A bottling plant sends out pallets of shrink-packed water bottles that must survive road transport and a night in the rain. It needs an automatic stretch hood pallet wrapper at the end of the line. The machine makes a closed hood from gusseted film tube, stretches it and draws it over the load, so that the film holds the bottles to the pallet and keeps water off the top.

The machine stands in a damp hall beside people and trucks. Nobody may reach moving parts while it runs. Staff must be able to change a film reel from floor level and work safely on anything overhead. The line's own fence closes the back and the film side. The control cabinet is ordered separately.

This is a middle-priced machine: price matters, but a stopped line costs more.

| Target or limit | Value |
|---|---|
| Machines a year | 30 |
| Pallet | 1,000 across the line, 1,200 along it, 144 high |
| Largest load, with pallet | 1,100 across, 1,200 along, 1,900 high |
| Heaviest load | 1,500 kg |
| Lower end of hood | under the pallet's bottom edge |
| Film tube | 1,100 wide when flat, opens to 1,100 x 700, walls 0.1 |
| Film reel | 900 diameter, core 76, 620 kg |
| Output | 60 loads an hour |
| Duty | 4,000 hours a year for ten years |
| Line's roller height | 650 |
| Free height in the hall | 6,000 |
| Any raised place where people work | carries 1.5 kN at any point, guard rail at least 1,100 high |
| Supply | 400 V three-phase, about 26.5 kW installed; air at 6 bar |
| Protection | IP54 |

Sizes in mm.

---

**How far the film must stretch**

The tube opens to 1,100 x 700, so it is 3.6 m round. The largest load is 4.6 m round, which leaves the film 28% stretched on the load. To pass over the load with room to spare, I spread four fingers to 1,380 x 1,500 over their outsides. With their cut corners that is about 5.6 m, or 56% stretch. Inside the fingers' arms there remain 1,344 x 1,464.

A tall hood puts about 2.1 m of film round the fingers. At 0.1 mm and an assumed 12 MPa, each wall pulls 2,100 x 0.1 x 12 = 2.5 kN. Every finger therefore takes 2.5 kN along X and 2.5 kN along Y, once per load. Ten years at full output make 2.4 million loads. The film stress is the first thing to test.

**A frame that hangs from one side**

The fingers ride on a lifting frame. Guiding it at all four corners would remove the overhang, but needs four belts and four guides kept parallel across the line. I hang it from two heavy masts on one side and let two light posts carry only their share of the head, openers and decks.

The frame with its drives is estimated at 1,070 kg, or 10.5 kN. Taken at the middle of the machine, its weight acts 1.47 m from the belts, and the guide rollers stand 795 mm apart. At rest each roller sees about 10.5 x 1.47 / 0.795 / 2 = 9.7 kN. The masts are 300 x 200 x 8 tube. Each takes 7.7 kN m, which is about 12 MPa, so stiffness sets their size. Tall carriage plates and sloping tie rods stiffen the frame's root.

Two 75 mm steel-cord toothed belts lift it on 160 mm pulleys. At 0.8 m/s the weight needs 8.4 kW; an 11 kW braked gear motor gives 12.8 kN. The upper 70 mm shaft carries both runs of each belt, 12.8 kN at 95 mm from the bearing. That is 36 MPa on the full round, before the belts' preload and the keyway's notch; with both, the C45 shaft's fatigue strength is to be worked out. Each of two 20 kN spring-applied catches can hold the frame alone. For service, 38 mm pins go through the masts under lugs on the frame.

At the bottom of its 2,100 mm travel the frame's lowest corner plates are 25 mm above the conveyor's sides, and the finger tips are at 1,040. The frame cannot go lower, so the load must come up. A bought 20 kN column lifts two blades between the rollers by up to 420 mm. The pallet's underside then stands at 1,070, which is 30 mm above the finger tips. One roller is left out for the column. The load weighs 14.7 kN and the cradle with its moving sleeve under 1 kN.

**Stretching square**

Two beams of 100 x 100 x 8 tube move along Y on size 30 rails. One motor per beam turns a 30 mm cross shaft with a pinion at each end. Two separate motors could skew the beam if one stalled. The drive gives 200 N m on 40 mm radius, or 5 kN, for two fingers at 2.5 kN. Friction has to come out of its short peak of 8 kN. That leaves no lasting reserve: if the film pulls harder than assumed, or the motors run too hot, they must be larger. The far pinion takes half the torque through 2.2 m of shaft and lags about 1.4 mm at full force, which I accept.

Along X, the two carriages of a beam hang on opposite runs of one duplex chain, so one motor moves both. It also gives 5 kN, against a chain strength of 44.5 kN. Rail and rack seats are welded on with spare metal and milled afterwards, because welded tube isn't straight enough for profile rails. Ground 2 mm shims take up what is left at the beams' blocks.

At each finger a rubber wheel, pressed on a small roller by 750 N, draws the film down into folds. The fingers are folded from 10 mm stainless steel, since the film slides on them.

**620 kg of film, and a head five metres up**

A reel on the roof would need a crane at every change. I keep it on a floor stand with its axis at 2,030, in open saddles, where a truck can lift it out. The film then climbs to a fixed head. A head that comes down for service would spare people the climb, but needs a second lift for nearly 800 kg. I choose a caged ladder and walkways, and accept the climb to thread film or change a blade.

The reel is slow to start: at its rim it acts like 310 kg. Two driven tyres give 45 N m on 135 mm radius, 333 N, but they are pressed on with about 430 N, which at a friction of 0.5 grips only 215 N. With the film's own pull of 100 N the reel gains 1.0 m/s² and falls 0.3 m behind by the time it reaches 0.8 m/s. In stopping, that pull works against the tyres, and the reel runs on for 0.86 m. I let the feed slow down over 1.5 s, in which it takes up 0.6 m of that. The dancer stores 0.63 m, just enough for the remaining 0.26 and the 0.3 together. At a friction of 0.45 they would come to 0.8, so the grip is to be measured, and the feed must slow down for longer if it is lower.

In the head, three rubber-covered rollers feed the tube. Air cylinders press a free roller on each with 590 N. At a friction of 0.5 that grips about 300 N, three times the dancer's pull. The heaters are 1,210 long and the knife travels 1,180, both past the film's 1,100. Below, two carriages with suction belts and cups open the tube's mouth for the fingers.

The walkway's front beam is 60 x 120 x 3 tube and also serves as toe board. With 1.5 kN midway between its braces, 3.3 m apart, it sees 38 MPa and sags about 3 mm.

**Thirty a year**

That number pays for no moulds or castings of our own. The steelwork is sawn tube and laser-cut plate, mostly S235, some of it folded, then welded and painted. Drives, rails, cylinders, chains, sensors and mesh panels are bought.

Long bought parts need care with hole patterns. A 3.3 m chain guide in one piece could miss its screws by 3 mm. I lay it in three strips, each with two M5 screws 550 apart. Their spacing varies by ±0.75, and 6 mm holes, 5.8 once painted, allow ±0.8.

Each zone's 85 N m gives 1.9 kN at the rollers. A 1,500 kg load at 5% rolling resistance needs 0.74 kN.

Energy chains feed the lift frame, each stretch beam, each corner and each opener. Hoses share them. Along the conveyor, floor cables run in a flat duct.

The mast frame goes up first, with the lower lift shaft, then the lifter and conveyors. The lift frame is lowered into its guides complete but for its service lugs, and the upper shaft and belts follow. Then come posts, cross beams and openers, the bench-built head, the decks and ladder, and last the reel stand and fence. In service the reel lifts out with its shaft.

**Check against the brief**

- **Load size:** met. Under the raised frame 2,145 is free above the rollers. The conveyor's side flanges stand 20 above the rollers, 550 from the centre, so the 1,000 pallet may run 50 off centre; the muting sensors, 612 out, still clear a 1,100 load there. Lifted fully, a 1,900 load passes 30 under the opener arms, which is tight.
- **Load mass:** the lifting force is met, with about 15.6 of 20 kN used; the column under an off-centre load is to be tested.
- **Hood under the pallet:** the tips reach 30 below it; how the film snaps in is to be tested, as are gathering 2.1 m of film on one finger and how the finished load stands road transport and a night's rain.
- **Output:** conveying 18 s, load up and down 11, frame 5, fingers 4, film 4 and sealing perhaps 5 make about 47 s against 60. To be tested.
- **Ten-year duty:** to be tested, welds at the fingers first.
- **Film and reel:** sizes met. The 620 kg bends the reel's 70 mm shaft to 49 MPa; the stand and its welds have yet to be calculated. The reel is changed from the floor; threading the head still needs the climb.
- **No reach to moving parts:** three switched doors, a switched ladder gate and a muted light curtain work with the line's fence; gaps and stopping times are to be tested.
- **Roller height:** met at 650. **Hall:** met at 5,315, but over the decks only 1,906 of headroom remains, where ISO 14122-2 normally asks for 2,100 and allows 1,900 only for occasional use or a short stretch. Whether the climbs to thread film and change blades count as occasional has still to be settled with the buyer; if they don't, the decks must be lower or the hall higher there.
- **Raised workplaces:** the front beam meets 1.5 kN; the other deck members are to be tested, first the 4 mm floor. Spanning 810 as a strip 620 wide on two joists, it would see 184 MPa and sag 24 mm, less than 1.3 against yield and worse at a free edge. The walkway needs a joist midway in each bay, which isn't in the model yet. That leaves at most 365 to span, which brings this to 83 MPa and 2 mm, and the opener motor's cable passes under the joist beside it; the edges still need their test. The side deck's floor, on joists all round, spans up to 720 and needs the same test. Guard rail: just 1,100 as drawn, with nothing spare for welding tolerance or the floor's tread pattern, so the posts, the gate and the guard at the film head must be made higher by both. The floor's top is at 4,094, and the top rails and the ladder gate reach 5,194, which makes 1,100; a gate 14 lower would miss it. The walkway's inner top rail runs through past the first feed motor, which has to be lifted out over it, as a gap for the motor would leave 540 open.
- **Supply:** met at 26.5 kW, heaters included, and 6 bar.
- **IP54:** gear motors and main boxes are bought to it; the whole installation is to be tested.
- **Thirty a year:** the processes suit it. **Price:** not costed.

I also accept some weak spots, but not two that could hurt someone, sharp edges and chafed leads. Milling the long seats is slow. Laser-cut edges stay raw under the paint, but those within reach of hands are rounded before painting, which costs some grinding. Two cables pass plate edges without grommets; rubber edging is pressed on there at assembly, as a chafed lead can give a shock. Some screws have short threads, such as M10 in the masts' 8 mm walls, and the wall beside some socket screws is thin. The model leaves off the rounding and the rubber edging.

design.py (build123d, millimetres) builds the pieces and their assembly, and ends with product, the parts list, where each made piece names the folder of its shop programs. Its other words: bodies: what moves as one, the first standing still; joins: how the copies of a body hold; joints: a tree, each at 0 in the pose drawn; stops: copies that meet at the end of a range; loops: pins that close a linkage; couples: gears, screws, belts and cables; followers: pushed along until they touch; cables: drawn only; order: each copy with the way it comes from, and how far; show: about six seconds of the product at work; stands: false if it is held, hung or bolted down; mounted: what a wall, door or bench holds; carries: the load of its use; yearly: how many are made in a year; spec: the ratings, loads, sizes and flows of such a product; drives: what moves each axis; tools: tool points with their payload. Part 1 of 6:

FILE: design.py
"""Stretch hood pallet wrapper: x across the conveyor, y along it, the origin on the floor under the film slot."""
import math
from collections import defaultdict, namedtuple
from contextlib import contextmanager

from build123d import *


X, Y, Z = Vector(1, 0, 0), Vector(0, 1, 0), Vector(0, 0, 1)
SIDES = (-1, 1)
Section = namedtuple("Section", "type w h wall r", defaults=(0, 0, 0))
Gearing = namedtuple("Gearing", "bore screw square stand box wide offset motor_d motor_l")
Guided = namedtuple("Guided", "length wide high")
Carrier = namedtuple("Carrier", "wide high bend fixed moving")


def hollow(w, h, wall):
    return Section("box", w, h, wall, 1.5 * wall)


def sin(degrees):
    return math.sin(math.radians(degrees))


def cos(degrees):
    return math.cos(math.radians(degrees))


def tan(degrees):
    return math.tan(math.radians(degrees))


# ---------------------------------------------------------------- sizes

COLUMN_H, PORTAL_Y = 4030, 1170
MAST, MAST_X = hollow(300, 200, 8), -1550
POST, POST_X = hollow(120, 120, 6), 1520
MAST_Y, POST_Y = PORTAL_Y - MAST.h / 2, PORTAL_Y - POST.h / 2
MAST_FACE, POST_FACE, MAST_GAP = MAST_X + MAST.w / 2, POST_X - POST.w / 2, PORTAL_Y - MAST.h
FOOT_T, CAP_T, ANCHOR_D, ANCHOR_EDGE = 20, 10, 22, 40
MAST_FOOT, POST_FOOT = (460, 400), (300, 300)
TIE, TOP_TIE_Z, MAST_TIE_X = hollow(100, 100, 4), 3970, -1630
KNEE, KNEE_RUN = hollow(50, 50, 3), 330
GUIDE, GUIDE_L = Section("channel", 100, 50, 11), 3330  # cold-drawn, 78 inside, for size 4.456 combined bearings
GUIDE_X = MAST_FACE + GUIDE.w / 2
LOCK_HOLE = (-1630, 3120, 40)  # x, z and diameter of the hole through each mast for its service pin
SERVICE_PIN, PIN_COLLAR, PIN_GRIP, PIN_PARKED_Z = (38, 330), (70, 8), 42, 800  # in use, the pins rest in lower holes
BEAM_T, BEAM_R, BEAM_FLANGE, BEAM_END_T = 6, 12, 120, 12
FRONT_BEAM_H, REAR_BEAM_H = 240, 320
BEAM_X = (MAST_FACE + BEAM_END_T, POST_FACE - BEAM_END_T)
BEAM_WINDOW = (105, 3975, 170, 50)  # x, z, length, height
BEAM_RIB, BEAM_RIB_X, KEEPERS_X, KEEPERS = Section("rect", 10, 16), 400, 1120, 52  # two screws keep the openers' blocks on their rail
BUFFER, BUFFER_X, BUFFER_ANGLE, BUFFER_ANGLE_L = (75, 40), -1470, Section("angle", 100, 100, 12), 110
MAST_PAD, BEAM_PAD = (210, 210, 20), (110, 110, 12)  # tapped seats for flange bearings

# Decks and railings
JOIST, STRINGER, TOE_BEAM = hollow(80, 60, 3), hollow(50, 60, 3), hollow(60, 120, 3)
DECK_X, DECK_FRONT, FLOOR_T = (-2400, 1580), -1850, 4
JOIST_TOP = COLUMN_H + JOIST.h
JOISTS_X = (-2360, -1770, -880, -150, 700, 1540)
SIDE_DECK_X, SIDE_DECK_BACK, SIDE_JOISTS_Y = 520, 2300, (-700, 100, 800, 1550, 2260)
RAIL, KNEE_RAIL, TOE_BOARD = hollow(50, 50, 2.5), hollow(35, 35, 2), Section("rect", 5, 100)
RAIL_TOP, KNEE_RAIL_Z = JOIST_TOP + FLOOR_T + 1100, 4645
RAIL_UNDER = RAIL_TOP - RAIL.h
FRONT_POSTS_X, INNER_POSTS_X = (-2375, -2210, -445, 1555), (-2310, -1990, -1400, 380)
SIDE_POSTS_Y, RETURN_POSTS_Y = (-1820, 100, 2260), (1200, 2210)
BRACE, BRACE_ANGLE, BRACE_RUN, BRACE_FOOT_T = hollow(80, 80, 4), 50, 560, 10
BRACE_Z = COLUMN_H - BRACE_RUN * tan(BRACE_ANGLE)
CONDUIT, CONDUIT_X, CONDUIT_Y, CONDUIT_DROP = Section("tube", 32, 32, 2), (-2300, -100), -1830, 28
GATE_X, GATE_Y, GATE_Z = -2245, (-1813, -1215), (4625, RAIL_TOP)
GATE_HINGE, GATE_HINGES_Z, GATE_STOPS_Z = (-2215, -1825), (4760, 5060), (4720, 5080)
# Beside the film head the side deck is closed by a short rail on the head's bearer at each end, and a guard between the plates
HEAD_RAIL_X, HEAD_RAIL_Y, HEAD_POSTS_Y = 425, (715, 1115), (830, 1020)
HEAD_GUARD_X, HEAD_GUARD, HEAD_GUARD_SCREWS = 312, (36, 1060, 1.5, 3), (24, 460)  # flange, height, thickness, bend radius
RAIL_TIE_T, RAIL_TIE_SCREWS_X = 6, (1445, 1500)
BOLT_SLEEVE = Section("tube", 16, 16, 2.5)  # welded through a thin tube, so that an M10 bolt clamps solid steel

# Ladder and cage
LADDER_LEAN, LADDER_TOP_X, LADDER_Y, LADDER_FOOT = 10, -2445, -1610, (140, 100, 8)
LADDER_SIDE, RUNG, RUNG_L, RUNG_PITCH, RUNGS, TOP_RUNG_Z = hollow(60, 40, 3), hollow(30, 30, 2), 500, 280, 14, 3830
HOOP, HOOP_L, HOOP_PAST, HOOPS_Z, TOP_HOOP_Z = hollow(30, 30, 2), 690, 35, (2385, 4000, 4070), 5165
HOOP_R = RUNG_L / 2 + LADDER_SIDE.h + HOOP.w / 2
HOOP_LEG = HOOP_L - HOOP_R - HOOP.w / 2
CAGE_BAR, CAGE_BARS, UPPER_LEAN = Section("tube", 25, 25, 2), (-85, -45, 0, 45, 85), 8

LIFT_RANGE, LIFT_SHAFTS_Z, LIFT_SHAFT_D, LIFT_BELT_Y = (-1000, 1100), (400, 3800), 70, 825
LIFT_PULLEY_D, LIFT_BELT, LIFT_MOTOR_Y = 160, (75, 6), 200
TORQUE_PLATE, ABOVE_LOAD = (280, 420, 20), 880
TORQUE_LEGS = (50, 90, 0.5)  # width, length and play of the legs by which that plate straddles its tie
BUSHES, BUSH_GAP = {16: (60, 48, TORQUE_PLATE[2]), 8: (32, 24, 15)}, 3  # rubber bushes that take a gear motor's torque, by screw: hole, sleeve, plate
# Past each end of the working range a final switch opens, and then the buffers meet the strike pads
OVERTRAVEL, FINAL_AT, STRIKE_PAD = 15, 5, (80, 60, 15)
# The lock lugs rest on the service pins, and their heads work the lift's switches
LOCK_LUG_Y, LOCK_LUG_T, LOCK_HEAD_Z, LUG_SEAT, LUG_SEAT_AT = 910, 15, (2140, 2300), (140, 120), (-1360, 1885)
LOCK_LUG = [(-1430, 1825), (-1295, 1825), (-1295, 1960), (-1500, LOCK_HEAD_Z[1]), (-1680, LOCK_HEAD_Z[1]), (-1680, LOCK_HEAD_Z[0]), (-1570, LOCK_HEAD_Z[0])]
FRAME_BEAM, FRAME_SIDE = hollow(80, 150, 5), hollow(80, 150, 8)
FRAME_TOP, FRAME_X, FRAME_IN_X, FRAME_IN_Y = 1950, (-1490, 1380), 1210, 1230
FRAME_Z, FRAME_UNDER, FRAME_OUT_X = FRAME_TOP - FRAME_BEAM.h / 2, FRAME_TOP - FRAME_BEAM.h, FRAME_IN_X + FRAME_SIDE.w
CARRIAGE_T, GUIDE_ROLLERS_Z, GUIDE_ROLLER_D = 15, (1725, 2520), 77.7
CARRIAGE = [(-1500, 1570), (-1250, 1570), (-1250, FRAME_UNDER), (-FRAME_OUT_X, FRAME_UNDER), (-FRAME_OUT_X, FRAME_TOP),
            (-1205, FRAME_TOP), (-1205, 2480), (-1345, 2840), (-1500, 2840)]
TIE_ROD, TIE_ROD_TOP, TIE_ROD_L, TIE_ROD_SLOPE, TIE_ROD_PAD = hollow(40, 40, 3), (-1440, 2360), 1430, 15, (200, 110, 20)
CLEAT, CLEAT_X, CLEAT_L, CLEAT_SCREWS, TIE_ROD_BOLT = Section("angle", 80, 80, 8), -1325, 140, (34, 58), 25
BELT_ARM_L, BELT_PLATE, CATCH_Z, SLACK_SWITCH_Z = 150, (160, 300, 15), 1585, 1980  # seven teeth of each belt end are clamped

# Size 30 profile rails: 28 x 26, blocks 60 x 97, 45 over all, M8 at 40 x 40, rail screws at 80
TRACK, BLOCK, BLOCK_HOLES, TRACK_PITCH = (28, 26), (97, 60, 45), 40, 80
# Rails and racks lie on strips that are milled after welding; shims, ground to measure, fill the last gap at the blocks
SEAT, RACK_STRIP, RACK_GAP, WELD_STOCK, SHIM = Section("rect", 40, 8), Section("rect", 20, 16), 2, 4, (60, 60, 2)
FLOAT_PIN = (10, 16, 13)  # ISO 7379: shoulder, its length, M8 thread; the bridges' rear ends slide 2 each way on these
FLOAT_HOLE = 10.1  # reamed, with room for the scatter of the block's threads
# 8M belts 32 wide on pulleys of 31 teeth, whose pitch circle of 78.9 is drawn at 80
PULLEY_D, BELT, BELT_OFF, PULLEY_OFF, PULLEY_W, SHAFT_D = 80, (32, 4), 11, 9, 36, 25
CLAMP, CLAMP_SCREWS = (70, 32, 40), (24, 54)
# Duplex chain 10B-2 (44.5 kN) on sprockets of 16 teeth, whose pitch circle of 81.4 is drawn at 80
STRETCH_CHAIN, STRETCH_TEETH_W, ANCHOR_L = (36.2, 14.7), 25.5, 100  # ISO 606: over the pins and the plates; over both rows of teeth
END_BUFFER, END_GAP = (30, 36), 2  # at the slides' outer ends, so far past the range

# Stretch beams and corner units, as (u, v): out from the middle along x and y. Their inner build
STRETCH_BEAM, STRETCH_V, STRETCH_Z, STRETCH_END_T, STRETCH_BAND = hollow(100, 100, 8), 967, 1925, 15, (-45, 12)  # band: its lower edge, what is left
STRETCH_FACE, STRETCH_HALF = STRETCH_V - STRETCH_BEAM.w / 2, FRAME_IN_X - SEAT.h - BLOCK[2] - SHIM[2] - STRETCH_BAND[1]
X_RANGE, Y_RANGE = (-430, 70), (-480, 70)
X_TRACK_L, X_BLOCKS_U, X_PULLEY_U, SLEEVE = 1760, (600, 740), 935, Section("tube", 14, 14, 2.5)
Y_TRACK_L, Y_TRACK_Z, Y_BLOCK_V, X_SEAT_L = 2400, 1915, 100, X_TRACK_L - 10
RACK, RACK_L, RACK_PITCH, RACK_LINE = 25, 2000, 125, 22.5  # module 2.5, pinions of 32 teeth
CROSS_SHAFT_D, CROSS_SHAFT_V, CROSS_SHAFT_L, PINION_U = 30, 897, 2570, 1250
CROSS_SHAFT_Z, Y_MOTOR_U, HANGER_T = FRAME_UNDER - RACK_GAP - RACK_LINE - PULLEY_D / 2, 980, BUSHES[8][2]
HANGER_HALF = 65  # from the cross shaft to the edges of the motor's hanger
BEARING_FLANGE, BEARING_SPIGOT, BEARING_6205 = (110, 8), (62, 16), (25, 52, 15)
BEARING_SEAT, BEARING_JOURNAL, BEARING_SHOULDER = BEARING_6205[1] - 0.02, BEARING_6205[0] + 0.012, 46  # N7 and m5
UPRIGHT_T, LEDGE_T, SHELF_T, LEDGE_TOP, SHELF_UNDER = 20, 20, 12, 1715, 1992
X_TRACK_V = STRETCH_FACE - SEAT.h
UPRIGHT_V = X_TRACK_V - BLOCK[2]
UPRIGHT_END, STOP_LUG_T, STOP_AT = 820, 20, (UPRIGHT_V - UPRIGHT_T / 2, 1850)
UPRIGHT = [(490, LEDGE_TOP), (700, LEDGE_TOP), (UPRIGHT_END, 1830), (UPRIGHT_END, SHELF_UNDER), (560, SHELF_UNDER), (560, 1850), (490, 1780)]
STOP_LUG = [(838, 1810), (940, 1810), (1000, 1850), (1000, 1875), (930, 1875), (925, 1867), (838, 1867)]  # as (v, z)
LEDGE = [(490, 750), (650, 750), (700, 830), (700, UPRIGHT_V), (490, UPRIGHT_V)]
SHELF = [(590, UPRIGHT_V - UPRIGHT_T), (709, UPRIGHT_V - UPRIGHT_T), (753, 800), (892, 939), (850, 981), (749, 880), (590, 880)]
FINGER_ARM = [(440, 662), (549, 662), (602, 609), (602, 500), (650, 500), (650, 840), (490, 840), (440, 700)]
FINGER_BOLTS = [(520, 775), (620, 775), (520, 822), (620, 822)]
FINGER_AT, FINGER_ARM_T = (588, 648), 20  # the middle of the finger's diagonal face
FINGER_T, FINGER_R, FINGER_FLAT, FINGER_LEG, FINGER_H, FINGER_NOTCH = 10, 12, 90, 110, 305, (40, 45)
IDLER, IDLER_IN, IDLER_DROP, IDLER_SCREW, LUG_T = (32, 44), 13, 10, 10, 6
WHEEL, WHEEL_CORE_D, WHEEL_HUB, WHEEL_SHAFT_D, WHEEL_A = (120, 40), 100, (40, 16), 20, 62
BRACKET_T, BRACKET_R, BRACKET_H, YOKE_A, CHEEK_T, APPROACH_T, WHEEL_Z = 8, 12, 84, 140, 35, -20, 2029
# Each wheel rides on a block of a short size 30 rail, along the diagonal, and a cylinder above it pushes
APPROACH_TRACK_A, APPROACH_BLOCK_A, WHEEL_SLIDE_T, ROD_POST_A, APPROACH_POST_T = (225, 405), 275, 15, 183, 10
APPROACH, APPROACH_Z, APPROACH_ROD_D, CYLINDER_POST_A = Guided(130, 52, 52), 2102, 16, 410
# The cylinders have 5 mm more stroke than they use, so that they end on the film with their full force
STROKE, YOKE_T, SEALER, NIP_CYLINDER, NIP_LIFT = 80, 12, Guided(150, 140, 64), Guided(70, 80, 42), 20
SHELF_TOP = SHELF_UNDER + SHELF_T

# Openers
OPENER_Z, OPENER_RANGE, OPENER_PULLEYS_X = 3870, (-47, 353), (-1000, 1350)
OPENER_TRACK_X, OPENER_BLOCK_X, COUPLING = (-720, 1200), 240, (50, 100)
BRIDGE, BRIDGE_X, BRIDGE_END = hollow(80, 60, 3), 350, (210, 128, 12)
BRIDGE_Y = PORTAL_Y - BEAM_T - BLOCK[2] - SHIM[2]
OPENER_ARM_Y, OPENER_ARM_T, APEX, TIP = 390, 12, (95, 3760), (260, 3330)
OPENER_ARM = [(60, 3840), (390, 3840), (370, 3400), (365, 3010), (290, 3000), (285, 3240), (205, 3270), (205, 3315), (275, 3315),
              (275, 3345), (205, 3345), (190, 3400), (55, 3745)]
OPENER_WINDOW = [(150, 3790), (150, 3720), (275, 3420), (312, 3420), (325, 3790)]
SUCTION_HEAD, SUCTION_HEAD_AT, VACUUM_HOSE = (125, 150, 45), (302, 3155), 10
# Shut, the belts' covers nip the film at the apex, and the suction pulleys, on ejectors of their own, take its two walls. The belts' toothless
# middle track then seals on the rails, whose ports shut where no film lies, and the cups hold the mouth's corners for the fingers
SUCTION_BOX, SUCTION_BOX_FROM, SUCTION_HOLES, SUCTION_HUB_L, BELT_COVER = hollow(300, 50, 3), 50, (10, 40, 9), 66, 6
SUCTION_RAIL, SUCTION_RAIL_FROM, SUCTION_RAIL_SCREWS, SUCTION_INLET_Y, CUPS = (360, BELT[0], 12), 52, (-140, 60), 300, (40, 37, 80)  # cups: across, long, apart
SLOPE = (Vector(TIP[0], 0, TIP[1]) - Vector(APEX[0], 0, APEX[1])).normalized()
SUCTION_BOX_AT = (Vector(APEX[0], 0, APEX[1]) + SLOPE * (SUCTION_BOX_FROM + SUCTION_BOX.w / 2) +
                  Y.cross(SLOPE) * ((PULLEY_D - BELT[1] - SUCTION_BOX.h) / 2 - SUCTION_RAIL[2] - 0.1))

HEAD_Y, HEAD_T, BEARER, BEARERS_X, HEAD_LUG = 700, 8, hollow(100, 100, 4), (-1250, 450), (100, 120, 15)
HEAD_Z = COLUMN_H + BEARER.h
HEAD_PLATE = [(-1500, HEAD_Z), (510, HEAD_Z), (510, 4730), (440, 4730), (420, 4670), (350, 4670), (350, 5275), (-337, 5275), (-1040, 4965),
              (-1405, 5315), (-1560, 5315), (-1700, 5240), (-1700, 4930), (-2325, 4930), (-2325, 4755), (-2055, 4530)]
HEAD_WINDOW, HEAD_HOLES = [(-1350, 5170), (-1350, 4965), (-1135, 4965)], [(475, 4695, 36), (-240, 5115, 24), (-1840, 4690, 24)]
HEAD_TIE, PLAIN_TIE, TIE_END_T = hollow(120, 60, 8), hollow(120, 60, 4), 12
HEAD_TIES, SEAL_TIE_X, KNIFE_TIE_Z = [(-2230, 4860), (230, 5180)], 220, 4490
FILM_W, FILM_T, FILM_ROLLER_D, FEED_D, FEED_TUBE, FEED_L = 1100, 0.5, 80, 120, Section("tube", 100, 100, 4), 1300  # the film is 0.2 to 0.4 thick
NIP, SQUEEZE, SEAL_GAP = FILM_T / 2 + 0.02, 0.3, 0.1  # from the film's middle to a roller; how far rubber is pressed in; between the shut bars
FEED_R = FEED_D / 2 - SQUEEZE + NIP
PRE_FEED, FEEDS_Z, PINCH_ANGLE = (-1600, 5150), (4860, 4640), 25
PINCH_HALF, PINCH_FLAT, GLUE_GAP = 640, 16, 0.1  # the pinch rollers are pressed on by air, and lift for threading
ROLLER_WAY_D, COVER_D, COVER_T, COVER_SCREWS = 126, 170, 10, 148  # the driven rollers come out through the rear plate
GUIDE_ROLLERS = [(-2085, 4620), (-1905, 4860), (-1460, 4860), (-1055, 4515), (-FILM_ROLLER_D / 2 - NIP, 5115)]
SEAL_Z, SEAL_BAR, SEAL_L, HEATER, SEALERS_Y = 4300, Section("rect", 40, 60), 1250, (12, 20), 350
KNIFE_X, KNIFE_STROKE, KNIFE_BARREL, KNIFE_SLIDER, KNIFE_ARM_T = 190, 1180, (45, 1380), (110, 15), 6
FILM_GUIDE_T, FILM_GUIDE_R, FILM_GUIDE_X, FILM_GUIDE_H, FILM_GUIDE_L = 2, 6, 12, 290, 1160
FUNNEL = (70, 130)

# Reel stand
STAND, STAND_X, STAND_Y, STAND_H, STAND_FOOT = hollow(120, 120, 4), -3220, 1100, 3010, (500, 240)
REEL_AT, REEL_D, CORE_D, REEL_BRACKET_T, CONE = (-3400, 2030), 900, 76, 15, (110, 25, 74, 86, 30)  # cone: collar, its length, tip, foot, length
REEL_SHAFT_D, CONE_IN, CONE_LAND = 70, 20, 2
REEL_BRACKET = [(-3590, 2220), (-3560, 1950), (-3440, 1930), (-3280, 1760), (-3180, 1760), (-3180, 2220)]
ARM_PIVOT, REEL_ARM, ARM_LUG_Y, TYRE, TYRE_Y, TYRE_ANGLE = (-3220, 2810), hollow(50, 50, 3), 150, (270, 80), 450, 15
TYRE_AT = (REEL_AT[0] + (REEL_D + TYRE[0]) / 2 * cos(TYRE_ANGLE), REEL_AT[1] + (REEL_D + TYRE[0]) / 2 * sin(TYRE_ANGLE))
ARM_UP = (Vector(ARM_PIVOT[0], 0, ARM_PIVOT[1]) - Vector(TYRE_AT[0], 0, TYRE_AT[1])).normalized()
PRESS_AT, PRESS_ON_ARM, PRESS_BODY, PRESS_ROD_D = (-3070, 2930), (480, 60), (65, 45, 325), 20  # on the arm: down it and off it; body: side, from, to
PRESS_EYE = Vector(ARM_PIVOT[0], 0, ARM_PIVOT[1]) - ARM_UP * PRESS_ON_ARM[0] + Y.cross(ARM_UP) * PRESS_ON_ARM[1]
PRESS_L, FORK_PIN, FORK_CHEEK, FORK_LUG_T = math.dist(PRESS_AT, (PRESS_EYE.X, PRESS_EYE.Z)), 12, 12, 12
# The reel's self-aligning bearings enter with 35 to spare at each end, and wedges lead them into the saddles
REEL_BEARING, REEL_BEARING_Y, SADDLE, SADDLE_L, REEL_GUIDES_APART = (150, 42), 1125, Section("angle", 120, 120, 12), 85, 90
REEL_GUIDE, REEL_GUIDE_T = [(0, -40), (30, -40), (30, -20), (2, 70), (0, 70)], 10
LOW_BEAM, LOW_BEAM_END, LOW_BEAM_Y, LOW_ROLLER_Z = hollow(50, 100, 4), -2350, 830, 800
# The two low rollers hang on a dancer, whose weight keeps the film at about 100 N. It is drawn full, and gives up 630 of film as it rises
DANCER_X, DANCER_T, DANCER_SWING, DANCER_PIN, DANCER_STOP_T, TILT_SENSOR_AT = -3080, 8, 50, (20, 300), 10, (90, -10)
DANCER = [(-35, 30), (-35, -25), (150, -115), (275, -155), (660, -70), (660, -15), (130, 30)]  # about its shaft
FILM_DROP_X = REEL_AT[0] + (REEL_D + FILM_ROLLER_D) / 2 + 2 * NIP
LOW_ROLLERS = [(FILM_DROP_X, LOW_ROLLER_Z - (FILM_DROP_X - DANCER_X) * tan(DANCER_SWING / 2)), (-2450, LOW_ROLLER_Z - 40)]

# Conveyor, lifter and loads. Roller pitch
CONVEYOR_TOP, CONVEYOR_X, CONVEYOR_SIDE, SIDE_UNDER, CONVEYOR_Y = 650, 600, Section("channel", 160, 50, 6), 510, (-1900, 1650)
ROLLER_D, ROLLER_PITCH, CHAIN_X, CONVEYOR_MOTOR_Y = 89, 200, -568, 1560
# ISO 606 chain 10B-1 on sprockets of 15 teeth, 83 over their tips, whose pitch circle of 76.4 is drawn at 76
CHAIN, SPROCKET_D, SPROCKET_W = (19.6, 14.7), 76, 16
CHAIN_SLACK = (150, 20)  # within this way from each end the slack run drops so far, onto its guide and clear of the rollers' teeth
ROLLER_Z, CHAIN_GUIDE = CONVEYOR_TOP - ROLLER_D / 2, (20, 12)
# Each guide of the chain is laid in strips with ramped ends, two screws to a strip. Once painted, their holes are ISO 273 coarse
STRIPS, STRIP_L, STRIP_PITCH, STRIP_RAMP, STRIP_SCREWS, STRIP_HOLE = 3, 1095, 1100, (10, 2), 550, 6
ROLLERS_Y = range(-1800, 1401, ROLLER_PITCH)
# A chain has 438 links. Its gear motor slides 8 each way in wide holes, under a clamp plate, which takes up two links
TAKE_UP, CLAMP_PLATE, RETURN_GUIDE, RETURN_GUIDE_Z = 8, (96, 96, 6), (38, 13), 540
CHAIN_COVER_X, CHAIN_COVER_END, CHAIN_COVER_H, CHAIN_COVER_T, CHAIN_COVER_R, COVER_HOLE = -554, 1490, 146, 2, 2, 86
ROLLER_HALF = CONVEYOR_X - CONVEYOR_SIDE.wall
SUPPORT, SUPPORTS_Y, LEG_X, LEG_FOOT = hollow(80, 80, 3), (-1100, 1100), 500, (160, 160, 10)
LIFTED, LIFTER_RANGE, CRADLE, CRADLE_X, BLADE_Y, BLADE = 300, (-310, 120), hollow(60, 60, 6), 140, 500, (940, 585, 12)
LIFTER_BASE, LIFTER_BASE_X, LIFTER_MOTOR, LIFTER_TUBES = (640, 300, 15), 150, (335, 196, 40, 470), (62, 83, 105)  # motor: x, across, from, to; half widths
LIFTER_STAGE_Z, LIFTER_STAGE_L, LIFTER_TOP, SPINDLE = 200, 575, 615, (32, 50, 15)  # spindle: across, its stop collar, that one's height
PALLET, BOTTLE, BOTTLES, LAYERS, WAITING_Y = (1000, 1200, 144), (90, 345), (12, 13), 4, -4575
HOOD = [(1900, 546, 592, 20), (2046, 546, 592, 20), (2054, 612, 672, 90), (2250, 575, 625, 60), (2478, 548, 594, 20), (2525, 400, 570, 60),
        (2565, 150, 540, 60)]

# Fence, air unit
FENCE_Y, FENCE_H, FENCE_UNDER, FENCE_POST, FENCE_GAP, FENCE_BAR, MESH = -3900, 2050, 150, 80, 50, 40, (50, 3)
PANELS = {"Entry panel": 405, "Narrow panel": 405, "Wide panel": 1220, "Middle door": 820, "Wide door": 1220}
DOOR_HINGES_Z, KNUCKLE, CRAWL_GUARD_TOP, CRAWL_GUARD_T = (400, 1800), 24, 500, 1.5  # hinges, handles and the guard under the infeed
FENCE_POSTS_X, SIDE_FENCE_TURN, SIDE_PANELS, PANEL_SPACERS = (-1250, 1115), 11, 4, 1700
AIR_STAND, AIR_X, AIR_Y, AIR_H, AIR_PANEL_Z, AIR_PANEL = hollow(110, 60, 3), -2130, (-3530, -2900), 900, 610, (450, 6)

# Screws in tapped holes and set screws are locked with medium thread locker. Their patterns
SHAFT_HOLE, TRACK_SEAT, RACK_SCREWS_Z, SLOT_PLAY = 40, 14, FRAME_UNDER - 10, 6
BEAM_SCREWS, BEAM_LOW_SCREW, TOP_SCREWS_Y, BEARER_SCREWS = [(1130, 3990), (1082, 3990), (1082, 3930)], (1082, 36), 1085, 50
STRINGER_SCREWS_X, CAP_SCREWS, LADDER_SCREWS, MAST_BRACE_SCREWS, POST_BRACE_SCREWS = (-1100, -400, 250), 160, 280, (44, 100), 36
BUFFER_SCREWS, ROLLER_SCREWS, CATCH_SCREWS, LIFT_CLAMP_SCREWS, CRADLE_SCREWS, SUPPORT_SCREWS = (76, 45), 90, 80, (128, 240), 180, 36
APPROACH_SCREWS, NIP_SCREWS, LOCK_LUG_SCREWS, SEALER_SCREWS, SEAL_BAR_SCREWS = 38, (40, 56), (90, 80), (70, 50), (60, 40)
HEATER_SCREWS = {360: 5.8, 1120: 6.5}  # each pair's distance, and its holes in the seal bar; the inner pair locates the heater
GUIDE_SCREWS_Y, KNIFE_SCREWS, BLADE_SCREWS = (-500, 0, 500), (28, 70), (43, 22)
TIE_SCREWS, LUG_SCREWS, LUG_SCREWS_Z, RAIL_POST_SCREWS = 60, 56, (35, 90), 56

TERMINALS_Z, FRAME_BOX_Y, FRAME_VALVES_Y, HEAD_BOX_AT, HEAD_VALVES_AT = 1300, 0, 200, (-700, 4500), (-380, 4400)
HEIGHT_SENSOR_X, SWITCH_LEAD, CURTAIN_Z, STOP_Z, KEY_SWITCH_Z, DECK_STOP_Z, REEL_STOP_Z = -90, 110, 1030, 1250, 1080, 4950, 1600
SENSOR_X, PHOTOCELLS_Y, MUTING_Y = CONVEYOR_X - 20, (PALLET[1] / 4, PALLET[1] / 2), (-4350, -4100, -3780, -3530)
MUTING_OUT = 50  # their uprights stand so far outside their screws, clear of a load that runs along the conveyor's side
ACTUATOR, ACTUATOR_GAP, ACTUATOR_SCREWS, HAND_VALVE_Z, EARTH_LUG = (140, 24, 45), 3, (94, 129), 1300, (14, 26, 3)
SIGN_BOARD, SIGN_Z, SIGNS_AT = (285, 440, 3), 1280, ((18, 100), (18, -97))

# Cable ways: holes in the head plates as (x, z), and the duct on the floor
HEAD_WAYS, HEAD_WAY_D, DISTRIBUTOR_AT = [(-600, 4685), (0, 4220), (-280, 4385), (280, 4385), (220, 4640)], 60, (-1620, 1900)
DUCT_X, DUCT_Y, DUCT_H, DUCT_T, DUCT_WAY = (-2045, -1790), (-3780, 700), 32, 1.5, (100, 20, 120)  # ways out at its sides: wide, high, pitch
CARRIERS = {"Lift chain": Carrier(120, 50, 195, 2080, 60), "Y chain": Carrier(70, 40, 150, 370, 50), "X chain": Carrier(28, 25, 75, 25, 25),
            "Opener chain": Carrier(60, 36, 115, 330, 420)}
CARRIER_TAB, CARRIER_SCREWS, CARRIER_POST_T = 30, 30, 15
LIFT_CHAIN_Y, LIFT_CHAIN_Z, LIFT_CHAIN_BOW = -300, (3985, 1900), 1330  # the screws of the fixed and the moving end; the middle of the bow
Y_CHAIN_V, Y_CHAIN_BOW = (315, 835), 940
X_CHAIN_V, X_CHAIN_U, X_CHAINS = 1000, 610, {-1: (-430, -355), 1: (435, 690)}  # the moving end; fixed end and bow, from the motors' end on
OPENER_BOX_Y, CHAIN_Y, CHAIN_FIXED_X, CHAIN_BOW = 900, 1010, 640, 1015
GROMMETS, VACUUM_HOLE = {14: 10, 28: 16, 60: 52}, 14  # hole and bore

# Gear motors: bore, screws and their square, stand-off, half box, box width, motor offset, motor diameter and length
LIFT_GEARING = Gearing(LIFT_SHAFT_D, 16, 170, 20, 160, 200, -70, 260, 520)
X_GEARING = Gearing(25, 8, 60, 0, 95, 110, -75, 176, 410)
Y_GEARING = Gearing(30, 8, 70, 0, 95, 130, -90, 176, 360)
CONVEYOR_GEARING = Gearing(25, 8, 70, 30, 95, 110, 70, 156, 290)
WHEEL_GEARING = Gearing(20, 6, 53, 0, 65, 82, 40, 138, 200)
OPENER_GEARING = Gearing(25, 6, 60, 34, 48, 70, 22, 116, 165)
BELT_GEARING = Gearing(25, 6, 60, 30, 55, 70, 40, 116, 190)
FEED_GEARING = Gearing(25, 8, 70, 30, 75, 100, 12, 135, 370)
PRE_FEED_GEARING = Gearing(25, 8, 80, 40, 110, 120, -20, 170, 400)
REEL_GEARING = Gearing(25, 8, 70, 30, 75, 100, -45, 138, 230)
HUB_L, LEAD_IN, ENCODER, SOCKET_L = 16, 0.5, (58, 45), 14
KEYS = {20: (6, 6, 3.5), 25: (8, 7, 4), 30: (8, 7, 4), 70: (20, 12, 7.5)}  # DIN 6885: width, height, depth in the shaft
UNITS = {25: (95, 70, 14, 36, 10), 30: (108, 83, 14, 38, 10), 70: (193, 152, 22, 75, 16)}  # UCF bearings: square, holes, flange, height, bolt
BALLS_AT = {25: 13, 30: 13, 70: 30}
PITCH = {4: 0.7, 5: 0.8, 6: 1, 8: 1.25, 10: 1.5, 12: 1.75, 14: 2, 16: 2}
CLEARANCE = {4: 4.5, 5: 5.5, 6: 6.6, 8: 9, 10: 11, 12: 13.5, 14: 15.5, 16: 17.5}
KEY_WAY_IN, SPANNER_WAY_IN = {8: 16, 10: 20, 12: 22}, {8: 22, 12: 30}  # access holes in tubes
HEXAGON = {8: (13, 5.3), 10: (16, 6.4), 12: (18, 7.5), 14: (21, 8.8), 16: (24, 10)}  # across flats, head
LOCK_NUTS = {8: (6.8, 9.2), 10: (8.4, 11.4), 12: (10.8, 14.4)}  # ISO 7040: hexagon, over the collar
RIVET_NUTS = {5: (7, 5, 7), 6: (9, 6, 8)}  # hole, shank, thread
LENGTHS = (6, 8, 10, 12, 16, 20, 25, 30, 35, 40, 45, 50, 55, 60, 70, 80, 90, 100, 110, 120, 130, 140, 150, 160, 170, 180, 200)
SET_LENGTHS = {6: (6, 10), 8: (12, 20)}


# ---------------------------------------------------------------- features that pieces share

STANDING = (Align.CENTER, Align.CENTER, Align.MIN)
Drilling = namedtuple("Drilling", "at along d depth kind")  # kind: plain, tap, ream or sink
Slotting = namedtuple("Slotting", "at along runs d depth")
holes, slots, keyways, sockets = (defaultdict(list) for _ in range(4))  # by piece; a fastener, key or cable gives them to the pieces that it joins


def drill(piece):
    """Cuts the piece's fastener holes and slots in the part being built."""
    series = defaultdict(list)
    for h in holes[piece]:
        series[h.d, h.depth, h.kind].append(Plane(h.at, z_dir=h.along))
    for (d, depth, kind), planes in series.items():
        with Locations(*planes):
            Cylinder(d / 2, depth, align=STANDING, mode=Mode.SUBTRACT)
            if kind == "sink":
                Cone(d, d / 2, d / 2, align=STANDING, mode=Mode.SUBTRACT)
    for s in slots[piece]:
        with BuildSketch(Plane(s.at, x_dir=s.runs, z_dir=s.along)) as sketch:
            RectangleRounded(s.d + SLOT_PLAY, s.d, s.d / 2 - 0.5)
        extrude(sketch.sketch, amount=s.depth, mode=Mode.SUBTRACT)


def block(xs, ys, zs, mode=Mode.ADD):
    with Locations((min(xs), min(ys), min(zs))):
        Box(*(abs(b - a) for a, b in (xs, ys, zs)), align=Align.MIN, mode=mode)


def disc(d, z0, z1, at=(0, 0), mode=Mode.ADD):
    with Locations((*at, z0)):
        Cylinder(d / 2, z1 - z0, align=STANDING, mode=mode)


def keyed_socket(foot, out, d):
    """A round plug socket with its key."""
    with Locations(Plane(foot, z_dir=out)):
        disc(d, -1, SOCKET_L)
        block((0, d / 2 + 1), (-1.5, 1.5), (-1, SOCKET_L))


def keyed_bore(d, z0, z1):
    """An H7 bore with its DIN 6885 keyway toward x."""
    wide, high, deep = KEYS[d]
    disc(d, z0, z1, mode=Mode.SUBTRACT)
    block((0, d / 2 + high - deep + 0.3), (-wide / 2, wide / 2), (z0, z1), Mode.SUBTRACT)


def profile(s, plane=Plane.XY):
    with BuildSketch(plane) as sketch:
        if s.type == "box":
            RectangleRounded(s.w, s.h, s.r)
            RectangleRounded(s.w - 2 * s.wall, s.h - 2 * s.wall, s.r - s.wall, mode=Mode.SUBTRACT)
        elif s.type == "channel":
            Rectangle(s.w, s.h, align=(Align.CENTER, Align.MIN))
            with Locations((0, s.wall)):
                Rectangle(s.w - 2 * s.wall, s.h, align=(Align.CENTER, Align.MIN), mode=Mode.SUBTRACT)
        elif s.type == "angle":
            Rectangle(s.w, s.h, align=Align.MIN)
            with Locations((s.wall, s.wall)):
                Rectangle(s.w, s.h, align=Align.MIN, mode=Mode.SUBTRACT)
        elif s.type == "rect":
            Rectangle(s.w, s.h)
        else:
            Circle(s.w / 2)
            if s.wall:
                Circle(s.w / 2 - s.wall, mode=Mode.SUBTRACT)
    return sketch.sketch


def sawn(piece, section, length, mitres=(0, 0), journal=None):
    """A length of stock along z, with its mitres, lead-ins, journal (diameter, from, to), keyways and holes."""
    spare = section.w if any(mitres) else 0
    with BuildPart() as part:
        extrude(profile(section, Plane.XY.offset(-spare)), amount=length + 2 * spare)
        if spare:
            split(bisect_by=Plane((0, 0, 0), z_dir=(-tan(mitres[0]), 0, 1)), keep=Keep.TOP)
            split(bisect_by=Plane((0, 0, length), z_dir=(-tan(mitres[1]), 0, 1)), keep=Keep.BOTTOM)
        if section.type == "round":
            chamfer(part.edges().filter_by(GeomType.CIRCLE), LEAD_IN)
        if journal:
            disc(*journal)
        for z, long in keyways[piece]:
            with BuildSketch(Plane((section.w / 2, 0, z), x_dir=Z, z_dir=X)):
                SlotOverall(long, KEYS[section.w][0])
            extrude(amount=-KEYS[section.w][2], mode=Mode.SUBTRACT)
        drill(piece)
    part.part.stock = (section, length, mitres)
    return part.part


def shaft(piece, d, length, journal=None):
    return sawn(piece, Section("round", d, d), length, journal=journal)


def rectangle(w, h):
    return [(-w / 2, -h / 2), (w / 2, -h / 2), (w / 2, h / 2), (-w / 2, h / 2)]


def corners(w, h, d):
    return [(x, y, d) for x, y in rectangle(w, h)]


def plate(piece, outline, t, origin=(0, 0), radius=3, rounds=(), windows=()):
    """A flat plate about its origin: the outline with rounded outer corners, round holes (x, y, d) and windows."""
    with BuildPart() as part:
        with BuildSketch() as sketch:
            for k, points in enumerate([outline, *windows]):
                points = [Vector(p) - Vector(origin) for p in points]
                if sum(a.cross(b).Z for a, b in zip(points, points[1:] + points[:1])) < 0:
                    points.reverse()
                Polygon(*points, align=None, mode=Mode.SUBTRACT if k else Mode.ADD)
                outer = [b for a, b, c in zip(points[-1:] + points, points, points[1:] + points[:1]) if (b - a).cross(c - b).Z > 0]
                if radius:
                    fillet([v for v in sketch.vertices() if any((Vector(v) - p).length < 0.01 for p in outer)], radius)
            for x, y, d in rounds:
                with Locations((x - origin[0], y - origin[1])):
                    Circle(d / 2, mode=Mode.SUBTRACT)
        extrude(amount=t)
        drill(piece)
        for h in holes[piece]:
            if h.kind == "tap" and not h.along.Z:  # blind, in an edge: the drill runs on past the thread
                with Locations(Plane(h.at, z_dir=h.along)):
                    disc(h.d - PITCH[h.d], 0, h.depth + 3.5 * PITCH[h.d] + 1, mode=Mode.SUBTRACT)
    return part.part


def folded_section(outside, t, r):
    """The section of a folded sheet from the corners of its outer face; every bend turns left."""
    points = [Vector(p) for p in outside]
    normals = [Z.cross((b - a).normalized()) for a, b in zip(points, points[1:])]
    inside = [p + (m + n) * (t / (1 + m.dot(n))) for p, m, n in zip(points, normals[:1] + normals, normals + normals[-1:])]
    with BuildSketch() as sketch:
        with BuildLine():
            FilletPolyline(*points, radius=r + t)
            FilletPolyline(*inside, radius=r)
            Line(points[0], inside[0])
            Line(points[-1], inside[-1])
        make_face()
    return sketch.sketch


def revolved(points):
    """A turned shape about z from its half section (r, z), in the part being built."""
    with BuildSketch(Plane.XZ) as sketch:
        Polygon(*points, align=None)
    revolve(sketch.sketch, Axis.Z)


# ---------------------------------------------------------------- made pieces: portal

COLUMN_L = COLUMN_H - FOOT_T - CAP_T


def make_front_mast():
    return sawn("Front mast", MAST, COLUMN_L)


def make_rear_mast():
    return sawn("Rear mast", MAST, COLUMN_L)


def make_front_post():
    return sawn("Front post", POST, COLUMN_L)


def make_rear_post():
    return sawn("Rear post", POST, COLUMN_L)


def foot(piece, w, h, t=FOOT_T):
    return plate(piece, rectangle(w, h), t, radius=10, rounds=corners(w - 2 * ANCHOR_EDGE, h - 2 * ANCHOR_EDGE, ANCHOR_D))


def make_mast_foot():
    return foot("Mast foot", *MAST_FOOT)


def make_post_foot():
    return foot("Post foot", *POST_FOOT)


def make_mast_cap():
    return plate("Mast cap", rectangle(MAST.w, MAST.h), CAP_T, radius=MAST.r, rounds=[(0, 0, 12)])


def make_post_cap():
    return plate("Post cap", rectangle(POST.w, POST.h), CAP_T, radius=POST.r)


def make_mast_tie():
    return sawn("Mast tie", TIE, 2 * MAST_GAP)


def make_post_tie():
    return sawn("Post tie", TIE, 2 * (PORTAL_Y - POST.h))


def make_knee():
    return sawn("Knee", KNEE, KNEE_RUN / cos(45), (45, -45))


def make_guide_channel():
    return sawn("Guide channel", GUIDE, GUIDE_L)


def make_buffer_angle():
    return sawn("Buffer angle", BUFFER_ANGLE, BUFFER_ANGLE_L)


def make_service_pin():
    return shaft("Service pin", *SERVICE_PIN)


def make_pin_collar():
    return ring("Pin collar", SERVICE_PIN[0] + 0.4, PIN_COLLAR[0], 0, PIN_COLLAR[1])


def make_mast_pad():
    return plate("Mast pad", rectangle(*MAST_PAD[:2]), MAST_PAD[2])


def make_beam_pad():
    return plate("Beam pad", rectangle(*BEAM_PAD[:2]), BEAM_PAD[2], rounds=[(0, 0, SHAFT_HOLE)])


def make_torque_plate():
    """Takes the lift gear motor's torque into the top and both sides of the tie; the shaft enters by the slot."""
    (w, h, t), (wide, long, play) = TORQUE_PLATE, TORQUE_LEGS
    z, gap, inner, outer = LIFT_SHAFTS_Z[0] - FOOT_T - TIE.h, LIFT_SHAFT_D / 2 + 5, TIE.w / 2 + play, TIE.w / 2 + wide
    legs = [(-outer, -long), (-inner, -long), (-inner, 0), (inner, 0), (inner, -long), (outer, -long)]
    return plate("Torque plate", [*legs, (w / 2, 140), (w / 2, h), (-w / 2, h), (-w / 2, z + gap), (gap, z + gap),
                                  (gap, z - gap), (-w / 2, z - gap), (-w / 2, 140)], t)


def beam_outside(high):
    return [(0, BEAM_FLANGE), (0, 0), (high, 0), (high, BEAM_FLANGE)]


def cross_beam(piece, high, window=None):
    """A folded channel, open toward the film; x runs down from its top."""
    with BuildPart() as part:
        extrude(folded_section(beam_outside(high), BEAM_T, BEAM_R), amount=BEAM_X[1] - BEAM_X[0], dir=Z)
        if window:
            x, z, long, tall = window
            with BuildSketch(Plane((COLUMN_H - z, 0, x - BEAM_X[0]), x_dir=Z, z_dir=Y)):
                RectangleRounded(long, tall, 8)
            extrude(amount=BEAM_T, mode=Mode.SUBTRACT)
        drill(piece)
    return part.part


def make_front_beam():
    return cross_beam("Front beam", FRONT_BEAM_H, BEAM_WINDOW)


def make_beam_rib():
    return sawn("Beam rib", BEAM_RIB, FRONT_BEAM_H - 2 * (BEAM_R + BEAM_T))


def make_rear_beam():
    return cross_beam("Rear beam", REAR_BEAM_H)


def make_front_mast_end():
    return plate("Front mast end", rectangle(BEAM_FLANGE, FRONT_BEAM_H), BEAM_END_T)


def make_front_post_end():
    return plate("Front post end", rectangle(BEAM_FLANGE, FRONT_BEAM_H), BEAM_END_T)


def make_rear_mast_end():
    return plate("Rear mast end", rectangle(BEAM_FLANGE, REAR_BEAM_H), BEAM_END_T)


def make_rear_post_end():
    return plate("Rear post end", rectangle(BEAM_FLANGE, REAR_BEAM_H), BEAM_END_T)


# ---------------------------------------------------------------- made pieces: decks, railings, ladder

DECK_L, WALK_W = DECK_X[1] - DECK_X[0], -PORTAL_Y - DECK_FRONT
STRINGER_BACK = -PORTAL_Y + STRINGER.w
SIDE_DECK_W = DECK_X[1] - SIDE_DECK_X
INNER_RAIL_L = INNER_POSTS_X[3] - INNER_POSTS_X[0] + RAIL.w


def make_deck_stringer():
    return sawn("Deck stringer", STRINGER, DECK_L)


def make_toe_beam():
    return sawn("Toe beam", TOE_BEAM, DECK_L)


def make_joist():
    return sawn("Joist", JOIST, WALK_W)


def make_ladder_joist():
    return sawn("Ladder joist", JOIST, WALK_W)


def make_corner_joist():
    return sawn("Corner joist", JOIST, WALK_W)


def make_walkway_floor():
    """Tread pattern left off"""
    return plate("Walkway floor", rectangle(DECK_L, WALK_W - TOE_BEAM.w), FLOOR_T)


def make_brace():
    return sawn("Brace", BRACE, BRACE_RUN / cos(BRACE_ANGLE), (BRACE_ANGLE, BRACE_ANGLE - 90))


def make_mast_brace_foot():
    return plate("Mast brace foot", [(-45, -70), (170, -70), (170, 90), (-45, 90)], BRACE_FOOT_T)


def make_post_brace_foot():
    return plate("Post brace foot", [(-POST.w / 2, -130), (POST.w / 2, -130), (POST.w / 2, 90), (-POST.w / 2, 90)], BRACE_FOOT_T)


def make_inner_post():
    return sawn("Inner post", RAIL, RAIL_UNDER - JOIST_TOP)


def make_front_rail_post():
    return sawn("Front rail post", RAIL, RAIL_UNDER - JOIST_TOP)


def make_grab_post():
    return sawn("Grab post", RAIL, RAIL_TOP - JOIST_TOP - FLOOR_T)


def make_side_rail_post():
    return sawn("Side rail post", RAIL, RAIL_UNDER - COLUMN_H)


def make_back_rail_post():
    return sawn("Back rail post", RAIL, RAIL_UNDER - COLUMN_H)


def make_front_top_rail():
    return sawn("Front top rail", RAIL, DECK_L)


def make_front_knee_rail():
    return sawn("Front knee rail", KNEE_RAIL, DECK_L)


def make_inner_top_rail():
    return sawn("Inner top rail", RAIL, INNER_RAIL_L)


def make_inner_knee_rail():
    return sawn("Inner knee rail", KNEE_RAIL, INNER_RAIL_L)


def make_inner_toe_board():
    return sawn("Inner toe board", TOE_BOARD, INNER_RAIL_L)


def make_side_top_rail():
    return sawn("Side top rail", RAIL, SIDE_POSTS_Y[2] - SIDE_POSTS_Y[0] + RAIL.w)


def make_side_knee_rail():
    return sawn("Side knee rail", KNEE_RAIL, SIDE_POSTS_Y[2] - SIDE_POSTS_Y[0] - 10)


def make_side_toe_board():
    return sawn("Side toe board", TOE_BOARD, SIDE_DECK_BACK + PORTAL_Y - 10)


def make_back_top_rail():
    return sawn("Back top rail", RAIL, SIDE_DECK_W)


def make_back_knee_rail():
    return sawn("Back knee rail", KNEE_RAIL, SIDE_DECK_W)


def make_back_toe_board():
    return sawn("Back toe board", TOE_BOARD, SIDE_DECK_W)


def make_inner_side_joist():
    return sawn("Inner side joist", JOIST, SIDE_DECK_BACK - STRINGER_BACK)


def make_outer_side_joist():
    return sawn("Outer side joist", JOIST, SIDE_DECK_BACK - STRINGER_BACK)


def make_cross_joist():
    return sawn("Cross joist", JOIST, SIDE_DECK_W - 2 * JOIST.w)


def make_side_floor():
    return plate("Side floor", rectangle(SIDE_DECK_W, SIDE_DECK_BACK + PORTAL_Y), FLOOR_T)


HEAD_RAIL_L = HEAD_RAIL_Y[1] - HEAD_RAIL_Y[0]


def make_head_rail_post():
    return sawn("Head rail post", RAIL, RAIL_UNDER - HEAD_Z)

def make_head_top_rail():
    return sawn("Head top rail", RAIL, HEAD_RAIL_L)


def make_head_knee_rail():
    return sawn("Head knee rail", KNEE_RAIL, HEAD_RAIL_L)


def make_head_toe_board():
    return sawn("Head toe board", TOE_BOARD, HEAD_RAIL_L)


def make_rail_sleeve():
    return sawn("Rail sleeve", BOLT_SLEEVE, RAIL.w)


def make_toe_beam_sleeve():
    return sawn("Toe beam sleeve", BOLT_SLEEVE, TOE_BEAM.w)


def make_rail_tie():
    """Ties the side rail's end to the front rail; about the walkway's corner."""
    w = RAIL.w
    return plate("Rail tie", [(-160, -w), (w, -w), (w, 130), (0, 130), (-w, 0), (-160, 0)], RAIL_TIE_T)


def make_gate_stop():
    """Reaches from the inner post to behind the gate's free stile."""
    back, face = -RAIL.w / 2, GATE_X - KNEE_RAIL.w / 2 - INNER_POSTS_X[0]
    return plate("Gate stop", [(back, 0), (face - 35, -90), (face, -90), (face, 0)], 12)


def make_conduit():
    return sawn("Conduit", CONDUIT, CONDUIT_X[1] - CONDUIT_X[0])


def make_gate_bar():
    return sawn("Gate bar", KNEE_RAIL, GATE_Y[1] - GATE_Y[0] - 2 * KNEE_RAIL.w)


def make_gate_stile():
    return sawn("Gate stile", KNEE_RAIL, GATE_Z[1] - GATE_Z[0])


def ladder_x(z):
    return LADDER_TOP_X - (JOIST_TOP - z) * tan(LADDER_LEAN)


def make_ladder_side():
    return sawn("Ladder side", LADDER_SIDE, (JOIST_TOP - LADDER_FOOT[2]) / cos(LADDER_LEAN), (LADDER_LEAN, LADDER_LEAN))


def make_rung():
    return sawn("Rung", RUNG, RUNG_L)


def make_ladder_foot():
    w, h, t = LADDER_FOOT
    return plate("Ladder foot", rectangle(w, h), t, rounds=[(s * (w / 2 - 18), 0, 12) for s in SIDES])


def make_ladder_lug():
    return plate("Ladder lug", rectangle(60, JOIST.h), 8)


def make_ladder_head():
    return plate("Ladder head", rectangle(RUNG_L, JOIST.h), 10)


def hoop(piece):
    """Open toward +x, about the middle of its bow."""
    with BuildPart() as part:
        with BuildLine() as path:
            Line((HOOP_LEG, HOOP_R), (0, HOOP_R))
            CenterArc((0, 0), HOOP_R, 90, 180)
            Line((0, -HOOP_R), (HOOP_LEG, -HOOP_R))
        sweep(profile(HOOP, Plane((HOOP_LEG, HOOP_R, 0), x_dir=-Y, z_dir=-X)), path=path.line)
        drill(piece)
    return part.part


def make_hoop():
    return hoop("Hoop")


def make_top_hoop():
    return hoop("Top hoop")


def make_lower_cage_bar():
    return sawn("Lower cage bar", CAGE_BAR, (HOOPS_Z[1] - HOOPS_Z[0] - HOOP.h) / cos(LADDER_LEAN), (LADDER_LEAN, LADDER_LEAN))


def make_upper_cage_bar():
    return sawn("Upper cage bar", CAGE_BAR, (TOP_HOOP_Z - HOOPS_Z[2] - HOOP.h) / cos(UPPER_LEAN), (UPPER_LEAN, UPPER_LEAN))


# ---------------------------------------------------------------- made pieces: lift frame, stretch beams, corner units

FRAME_CAP_T, LIFT_SHAFT_L = 4, 2 * (MAST_GAP - MAST_PAD[2]) - 10


def make_lower_lift_shaft():
    return shaft("Lower lift shaft", LIFT_SHAFT_D, LIFT_SHAFT_L)


def make_upper_lift_shaft():
    return shaft("Upper lift shaft", LIFT_SHAFT_D, LIFT_SHAFT_L)


def make_frame_beam():
    return sawn("Frame beam", FRAME_BEAM, FRAME_X[1] - FRAME_X[0] - 2 * FRAME_CAP_T)


def make_frame_cap():
    return plate("Frame cap", rectangle(FRAME_BEAM.w, FRAME_BEAM.h), FRAME_CAP_T, radius=FRAME_BEAM.r, rounds=[(0, -55, 6)])


def make_left_frame_side():
    return sawn("Left frame side", FRAME_SIDE, 2 * FRAME_IN_Y)


def make_right_frame_side():
    return sawn("Right frame side", FRAME_SIDE, 2 * FRAME_IN_Y)


def make_carriage_plate():
    return plate("Carriage plate", CARRIAGE, CARRIAGE_T, (GUIDE_X, FRAME_Z))


def make_carriage_cleat():
    return sawn("Carriage cleat", CLEAT, CLEAT_L)


def make_tie_rod():
    return sawn("Tie rod", TIE_ROD, TIE_ROD_L)


def make_tie_rod_pad():
    return plate("Tie rod pad", rectangle(*TIE_ROD_PAD[:2]), TIE_ROD_PAD[2])


def make_tie_rod_sleeve():
    return sawn("Tie rod sleeve", BOLT_SLEEVE, TIE_ROD.w)


def make_tie_rod_lug():
    return plate("Tie rod lug", [(-130, 0), (50, 0), (30, 60), (-110, 100)], 10)


def make_belt_arm():
    return sawn("Belt arm", TIE, BELT_ARM_L)


def make_belt_plate():
    return plate("Belt plate", rectangle(*BELT_PLATE[:2]), BELT_PLATE[2])


def make_strike_pad():
    return plate("Strike pad", rectangle(*STRIKE_PAD[:2]), STRIKE_PAD[2], radius=10)


def make_lug_seat():
    return plate("Lug seat", rectangle(*LUG_SEAT), LOCK_LUG_T)


def make_lock_lug():
    return plate("Lock lug", LOCK_LUG, LOCK_LUG_T, LUG_SEAT_AT, 8)


def make_y_seat():
    return sawn("Y seat", SEAT, Y_TRACK_L)


def make_x_seat():
    return sawn("X seat", SEAT, X_SEAT_L)


def make_rack_seat():
    return sawn("Rack seat", RACK_STRIP, RACK_L)


def make_block_shim():
    return plate("Block shim", rectangle(*SHIM[:2]), SHIM[2])


def carrier_top(name):
    """From the face that an energy chain lies on to the top of its upper run."""
    return 2 * CARRIERS[name].bend + CARRIERS[name].high


def gallows(piece, leg, high, reach):
    """Holds an energy chain's upper run from above."""
    return plate(piece, [(0, 0), (leg, 0), (leg, high), (reach, high), (reach, high + 25), (0, high + 25)], CARRIER_POST_T)


STRETCH_END_TOP = 55


def make_y_chain_post():
    """Welded on when the end plate under it has been milled."""
    return gallows("Y chain post", 40, FRAME_TOP + carrier_top("Y chain") - STRETCH_Z - STRETCH_END_TOP, FRAME_OUT_X - STRETCH_HALF - 5)


def make_x_chain_post():
    return gallows("X chain post", 30, STRETCH_Z + STRETCH_BEAM.h / 2 + carrier_top("X chain") - SHELF_TOP,
                   X_CHAIN_V + CARRIERS["X chain"].wide / 2 - UPRIGHT_V + UPRIGHT_T)


def make_stretch_beam():
    return sawn("Stretch beam", STRETCH_BEAM, 2 * STRETCH_HALF)


def stretch_end(piece, s):
    """Takes two blocks on a band that is milled after welding, and below it the cross shaft's bearing."""
    half, v, z = FRAME_IN_Y - END_BUFFER[1] - END_GAP - Y_RANGE[1] - STRETCH_V, CROSS_SHAFT_V - STRETCH_V, CROSS_SHAFT_Z - STRETCH_Z
    outline = [(-half, STRETCH_END_TOP), (-half, -50), (v - 58, -110), (v - 58, z - 56), (v + 58, z - 56), (half, -55), (half, STRETCH_END_TOP)]
    blank = plate(piece, [(s * a, b) for a, b in outline], STRETCH_END_T)
    with BuildPart() as part:
        add(blank)
        block((-half, half), (STRETCH_BAND[0], STRETCH_END_TOP), (STRETCH_BAND[1], STRETCH_END_T), Mode.SUBTRACT)
    return part.part


def make_stretch_end():
    return stretch_end("Stretch end", 1)


def make_mirrored_stretch_end():
    return stretch_end("Mirrored stretch end", -1)


def make_motor_hanger():
    v, z = CROSS_SHAFT_V - STRETCH_V, CROSS_SHAFT_Z - STRETCH_Z + STRETCH_BEAM.h / 2
    half = HANGER_HALF
    return plate("Motor hanger", [(-45, 0), (v - half, z + half), (v - half, z - half), (v + half, z - half), (45, -60), (45, 0)], HANGER_T)


def make_stop_lug():
    return plate("Stop lug", STOP_LUG, STOP_LUG_T, STOP_AT)


def make_spacer_sleeve():
    """Welded through the stretch beam, so that the motor's screws clamp solid steel."""
    return sawn("Spacer sleeve", SLEEVE, STRETCH_BEAM.w)


def make_driven_cross_shaft():
    return shaft("Driven cross shaft", CROSS_SHAFT_D, CROSS_SHAFT_L / 2 - 1)


def make_plain_cross_shaft():
    return shaft("Plain cross shaft", CROSS_SHAFT_D, CROSS_SHAFT_L / 2 - 1)


JOURNAL_AT = PULLEY_OFF + PULLEY_W + HUB_L - BEARING_FLANGE[1]
JOURNAL = (BEARING_JOURNAL, JOURNAL_AT, JOURNAL_AT + BEARING_6205[2])


def make_pulley_shaft():
    return shaft("Pulley shaft", SHAFT_D, PULLEY_OFF + PULLEY_W + STRETCH_BEAM.w + X_GEARING.wide + 2 * HUB_L, JOURNAL)


def make_bearing_flange():
    """Seat for a 6205 bearing, with a spigot that goes into the stretch beam."""
    (d, t), (spigot, long), seat, wide = BEARING_FLANGE, BEARING_SPIGOT, BEARING_SEAT, BEARING_6205[2]
    with BuildPart() as part:
        revolved([(seat / 2 + 0.5, 0), (d / 2 - 0.5, 0), (d / 2, 0.5), (d / 2, t), (spigot / 2, t), (spigot / 2, t + long - 1), (spigot / 2 - 1, t + long),
                  (BEARING_SHOULDER / 2, t + long), (BEARING_SHOULDER / 2, wide), (seat / 2, wide), (seat / 2, 0.5)])
        drill("Bearing flange")
    return part.part


def make_corner_upright():
    return plate("Corner upright", UPRIGHT, UPRIGHT_T, (X_BLOCKS_U[0], STRETCH_Z))


def make_corner_ledge():
    return plate("Corner ledge", LEDGE, LEDGE_T, FINGER_AT)


def make_corner_shelf():
    return plate("Corner shelf", SHELF, SHELF_T, FINGER_AT)


def make_finger_arm():
    return plate("Finger arm", FINGER_ARM, FINGER_ARM_T, FINGER_AT, radius=8)


FINGER_OUTSIDE = [(-FINGER_FLAT / 2 - FINGER_LEG * cos(45), FINGER_LEG * sin(45)), (-FINGER_FLAT / 2, 0), (FINGER_FLAT / 2, 0),
                  (FINGER_FLAT / 2 + FINGER_LEG * cos(45), FINGER_LEG * sin(45))]
IDLER_Z = WHEEL_Z - IDLER_DROP


def make_finger():
    """The film gathers on its outside; the notch at the top is the idler's."""
    wide, deep = FINGER_NOTCH
    with BuildPart() as part:
        extrude(folded_section(FINGER_OUTSIDE, FINGER_T, FINGER_R), amount=FINGER_H, dir=Z)
        reach = FINGER_FLAT / 2 + 2 * wide * cos(45)
        with BuildSketch(Plane.XY.offset(FINGER_H - deep)):
            Polygon((-reach - 1, -1), (reach + 1, -1), (0, reach), align=None)
        extrude(amount=deep, mode=Mode.SUBTRACT)
        fillet([e for e in part.edges().group_by(Axis.Z)[-1] if abs(e.length - FINGER_T) < 0.01], 25)
    return part.part
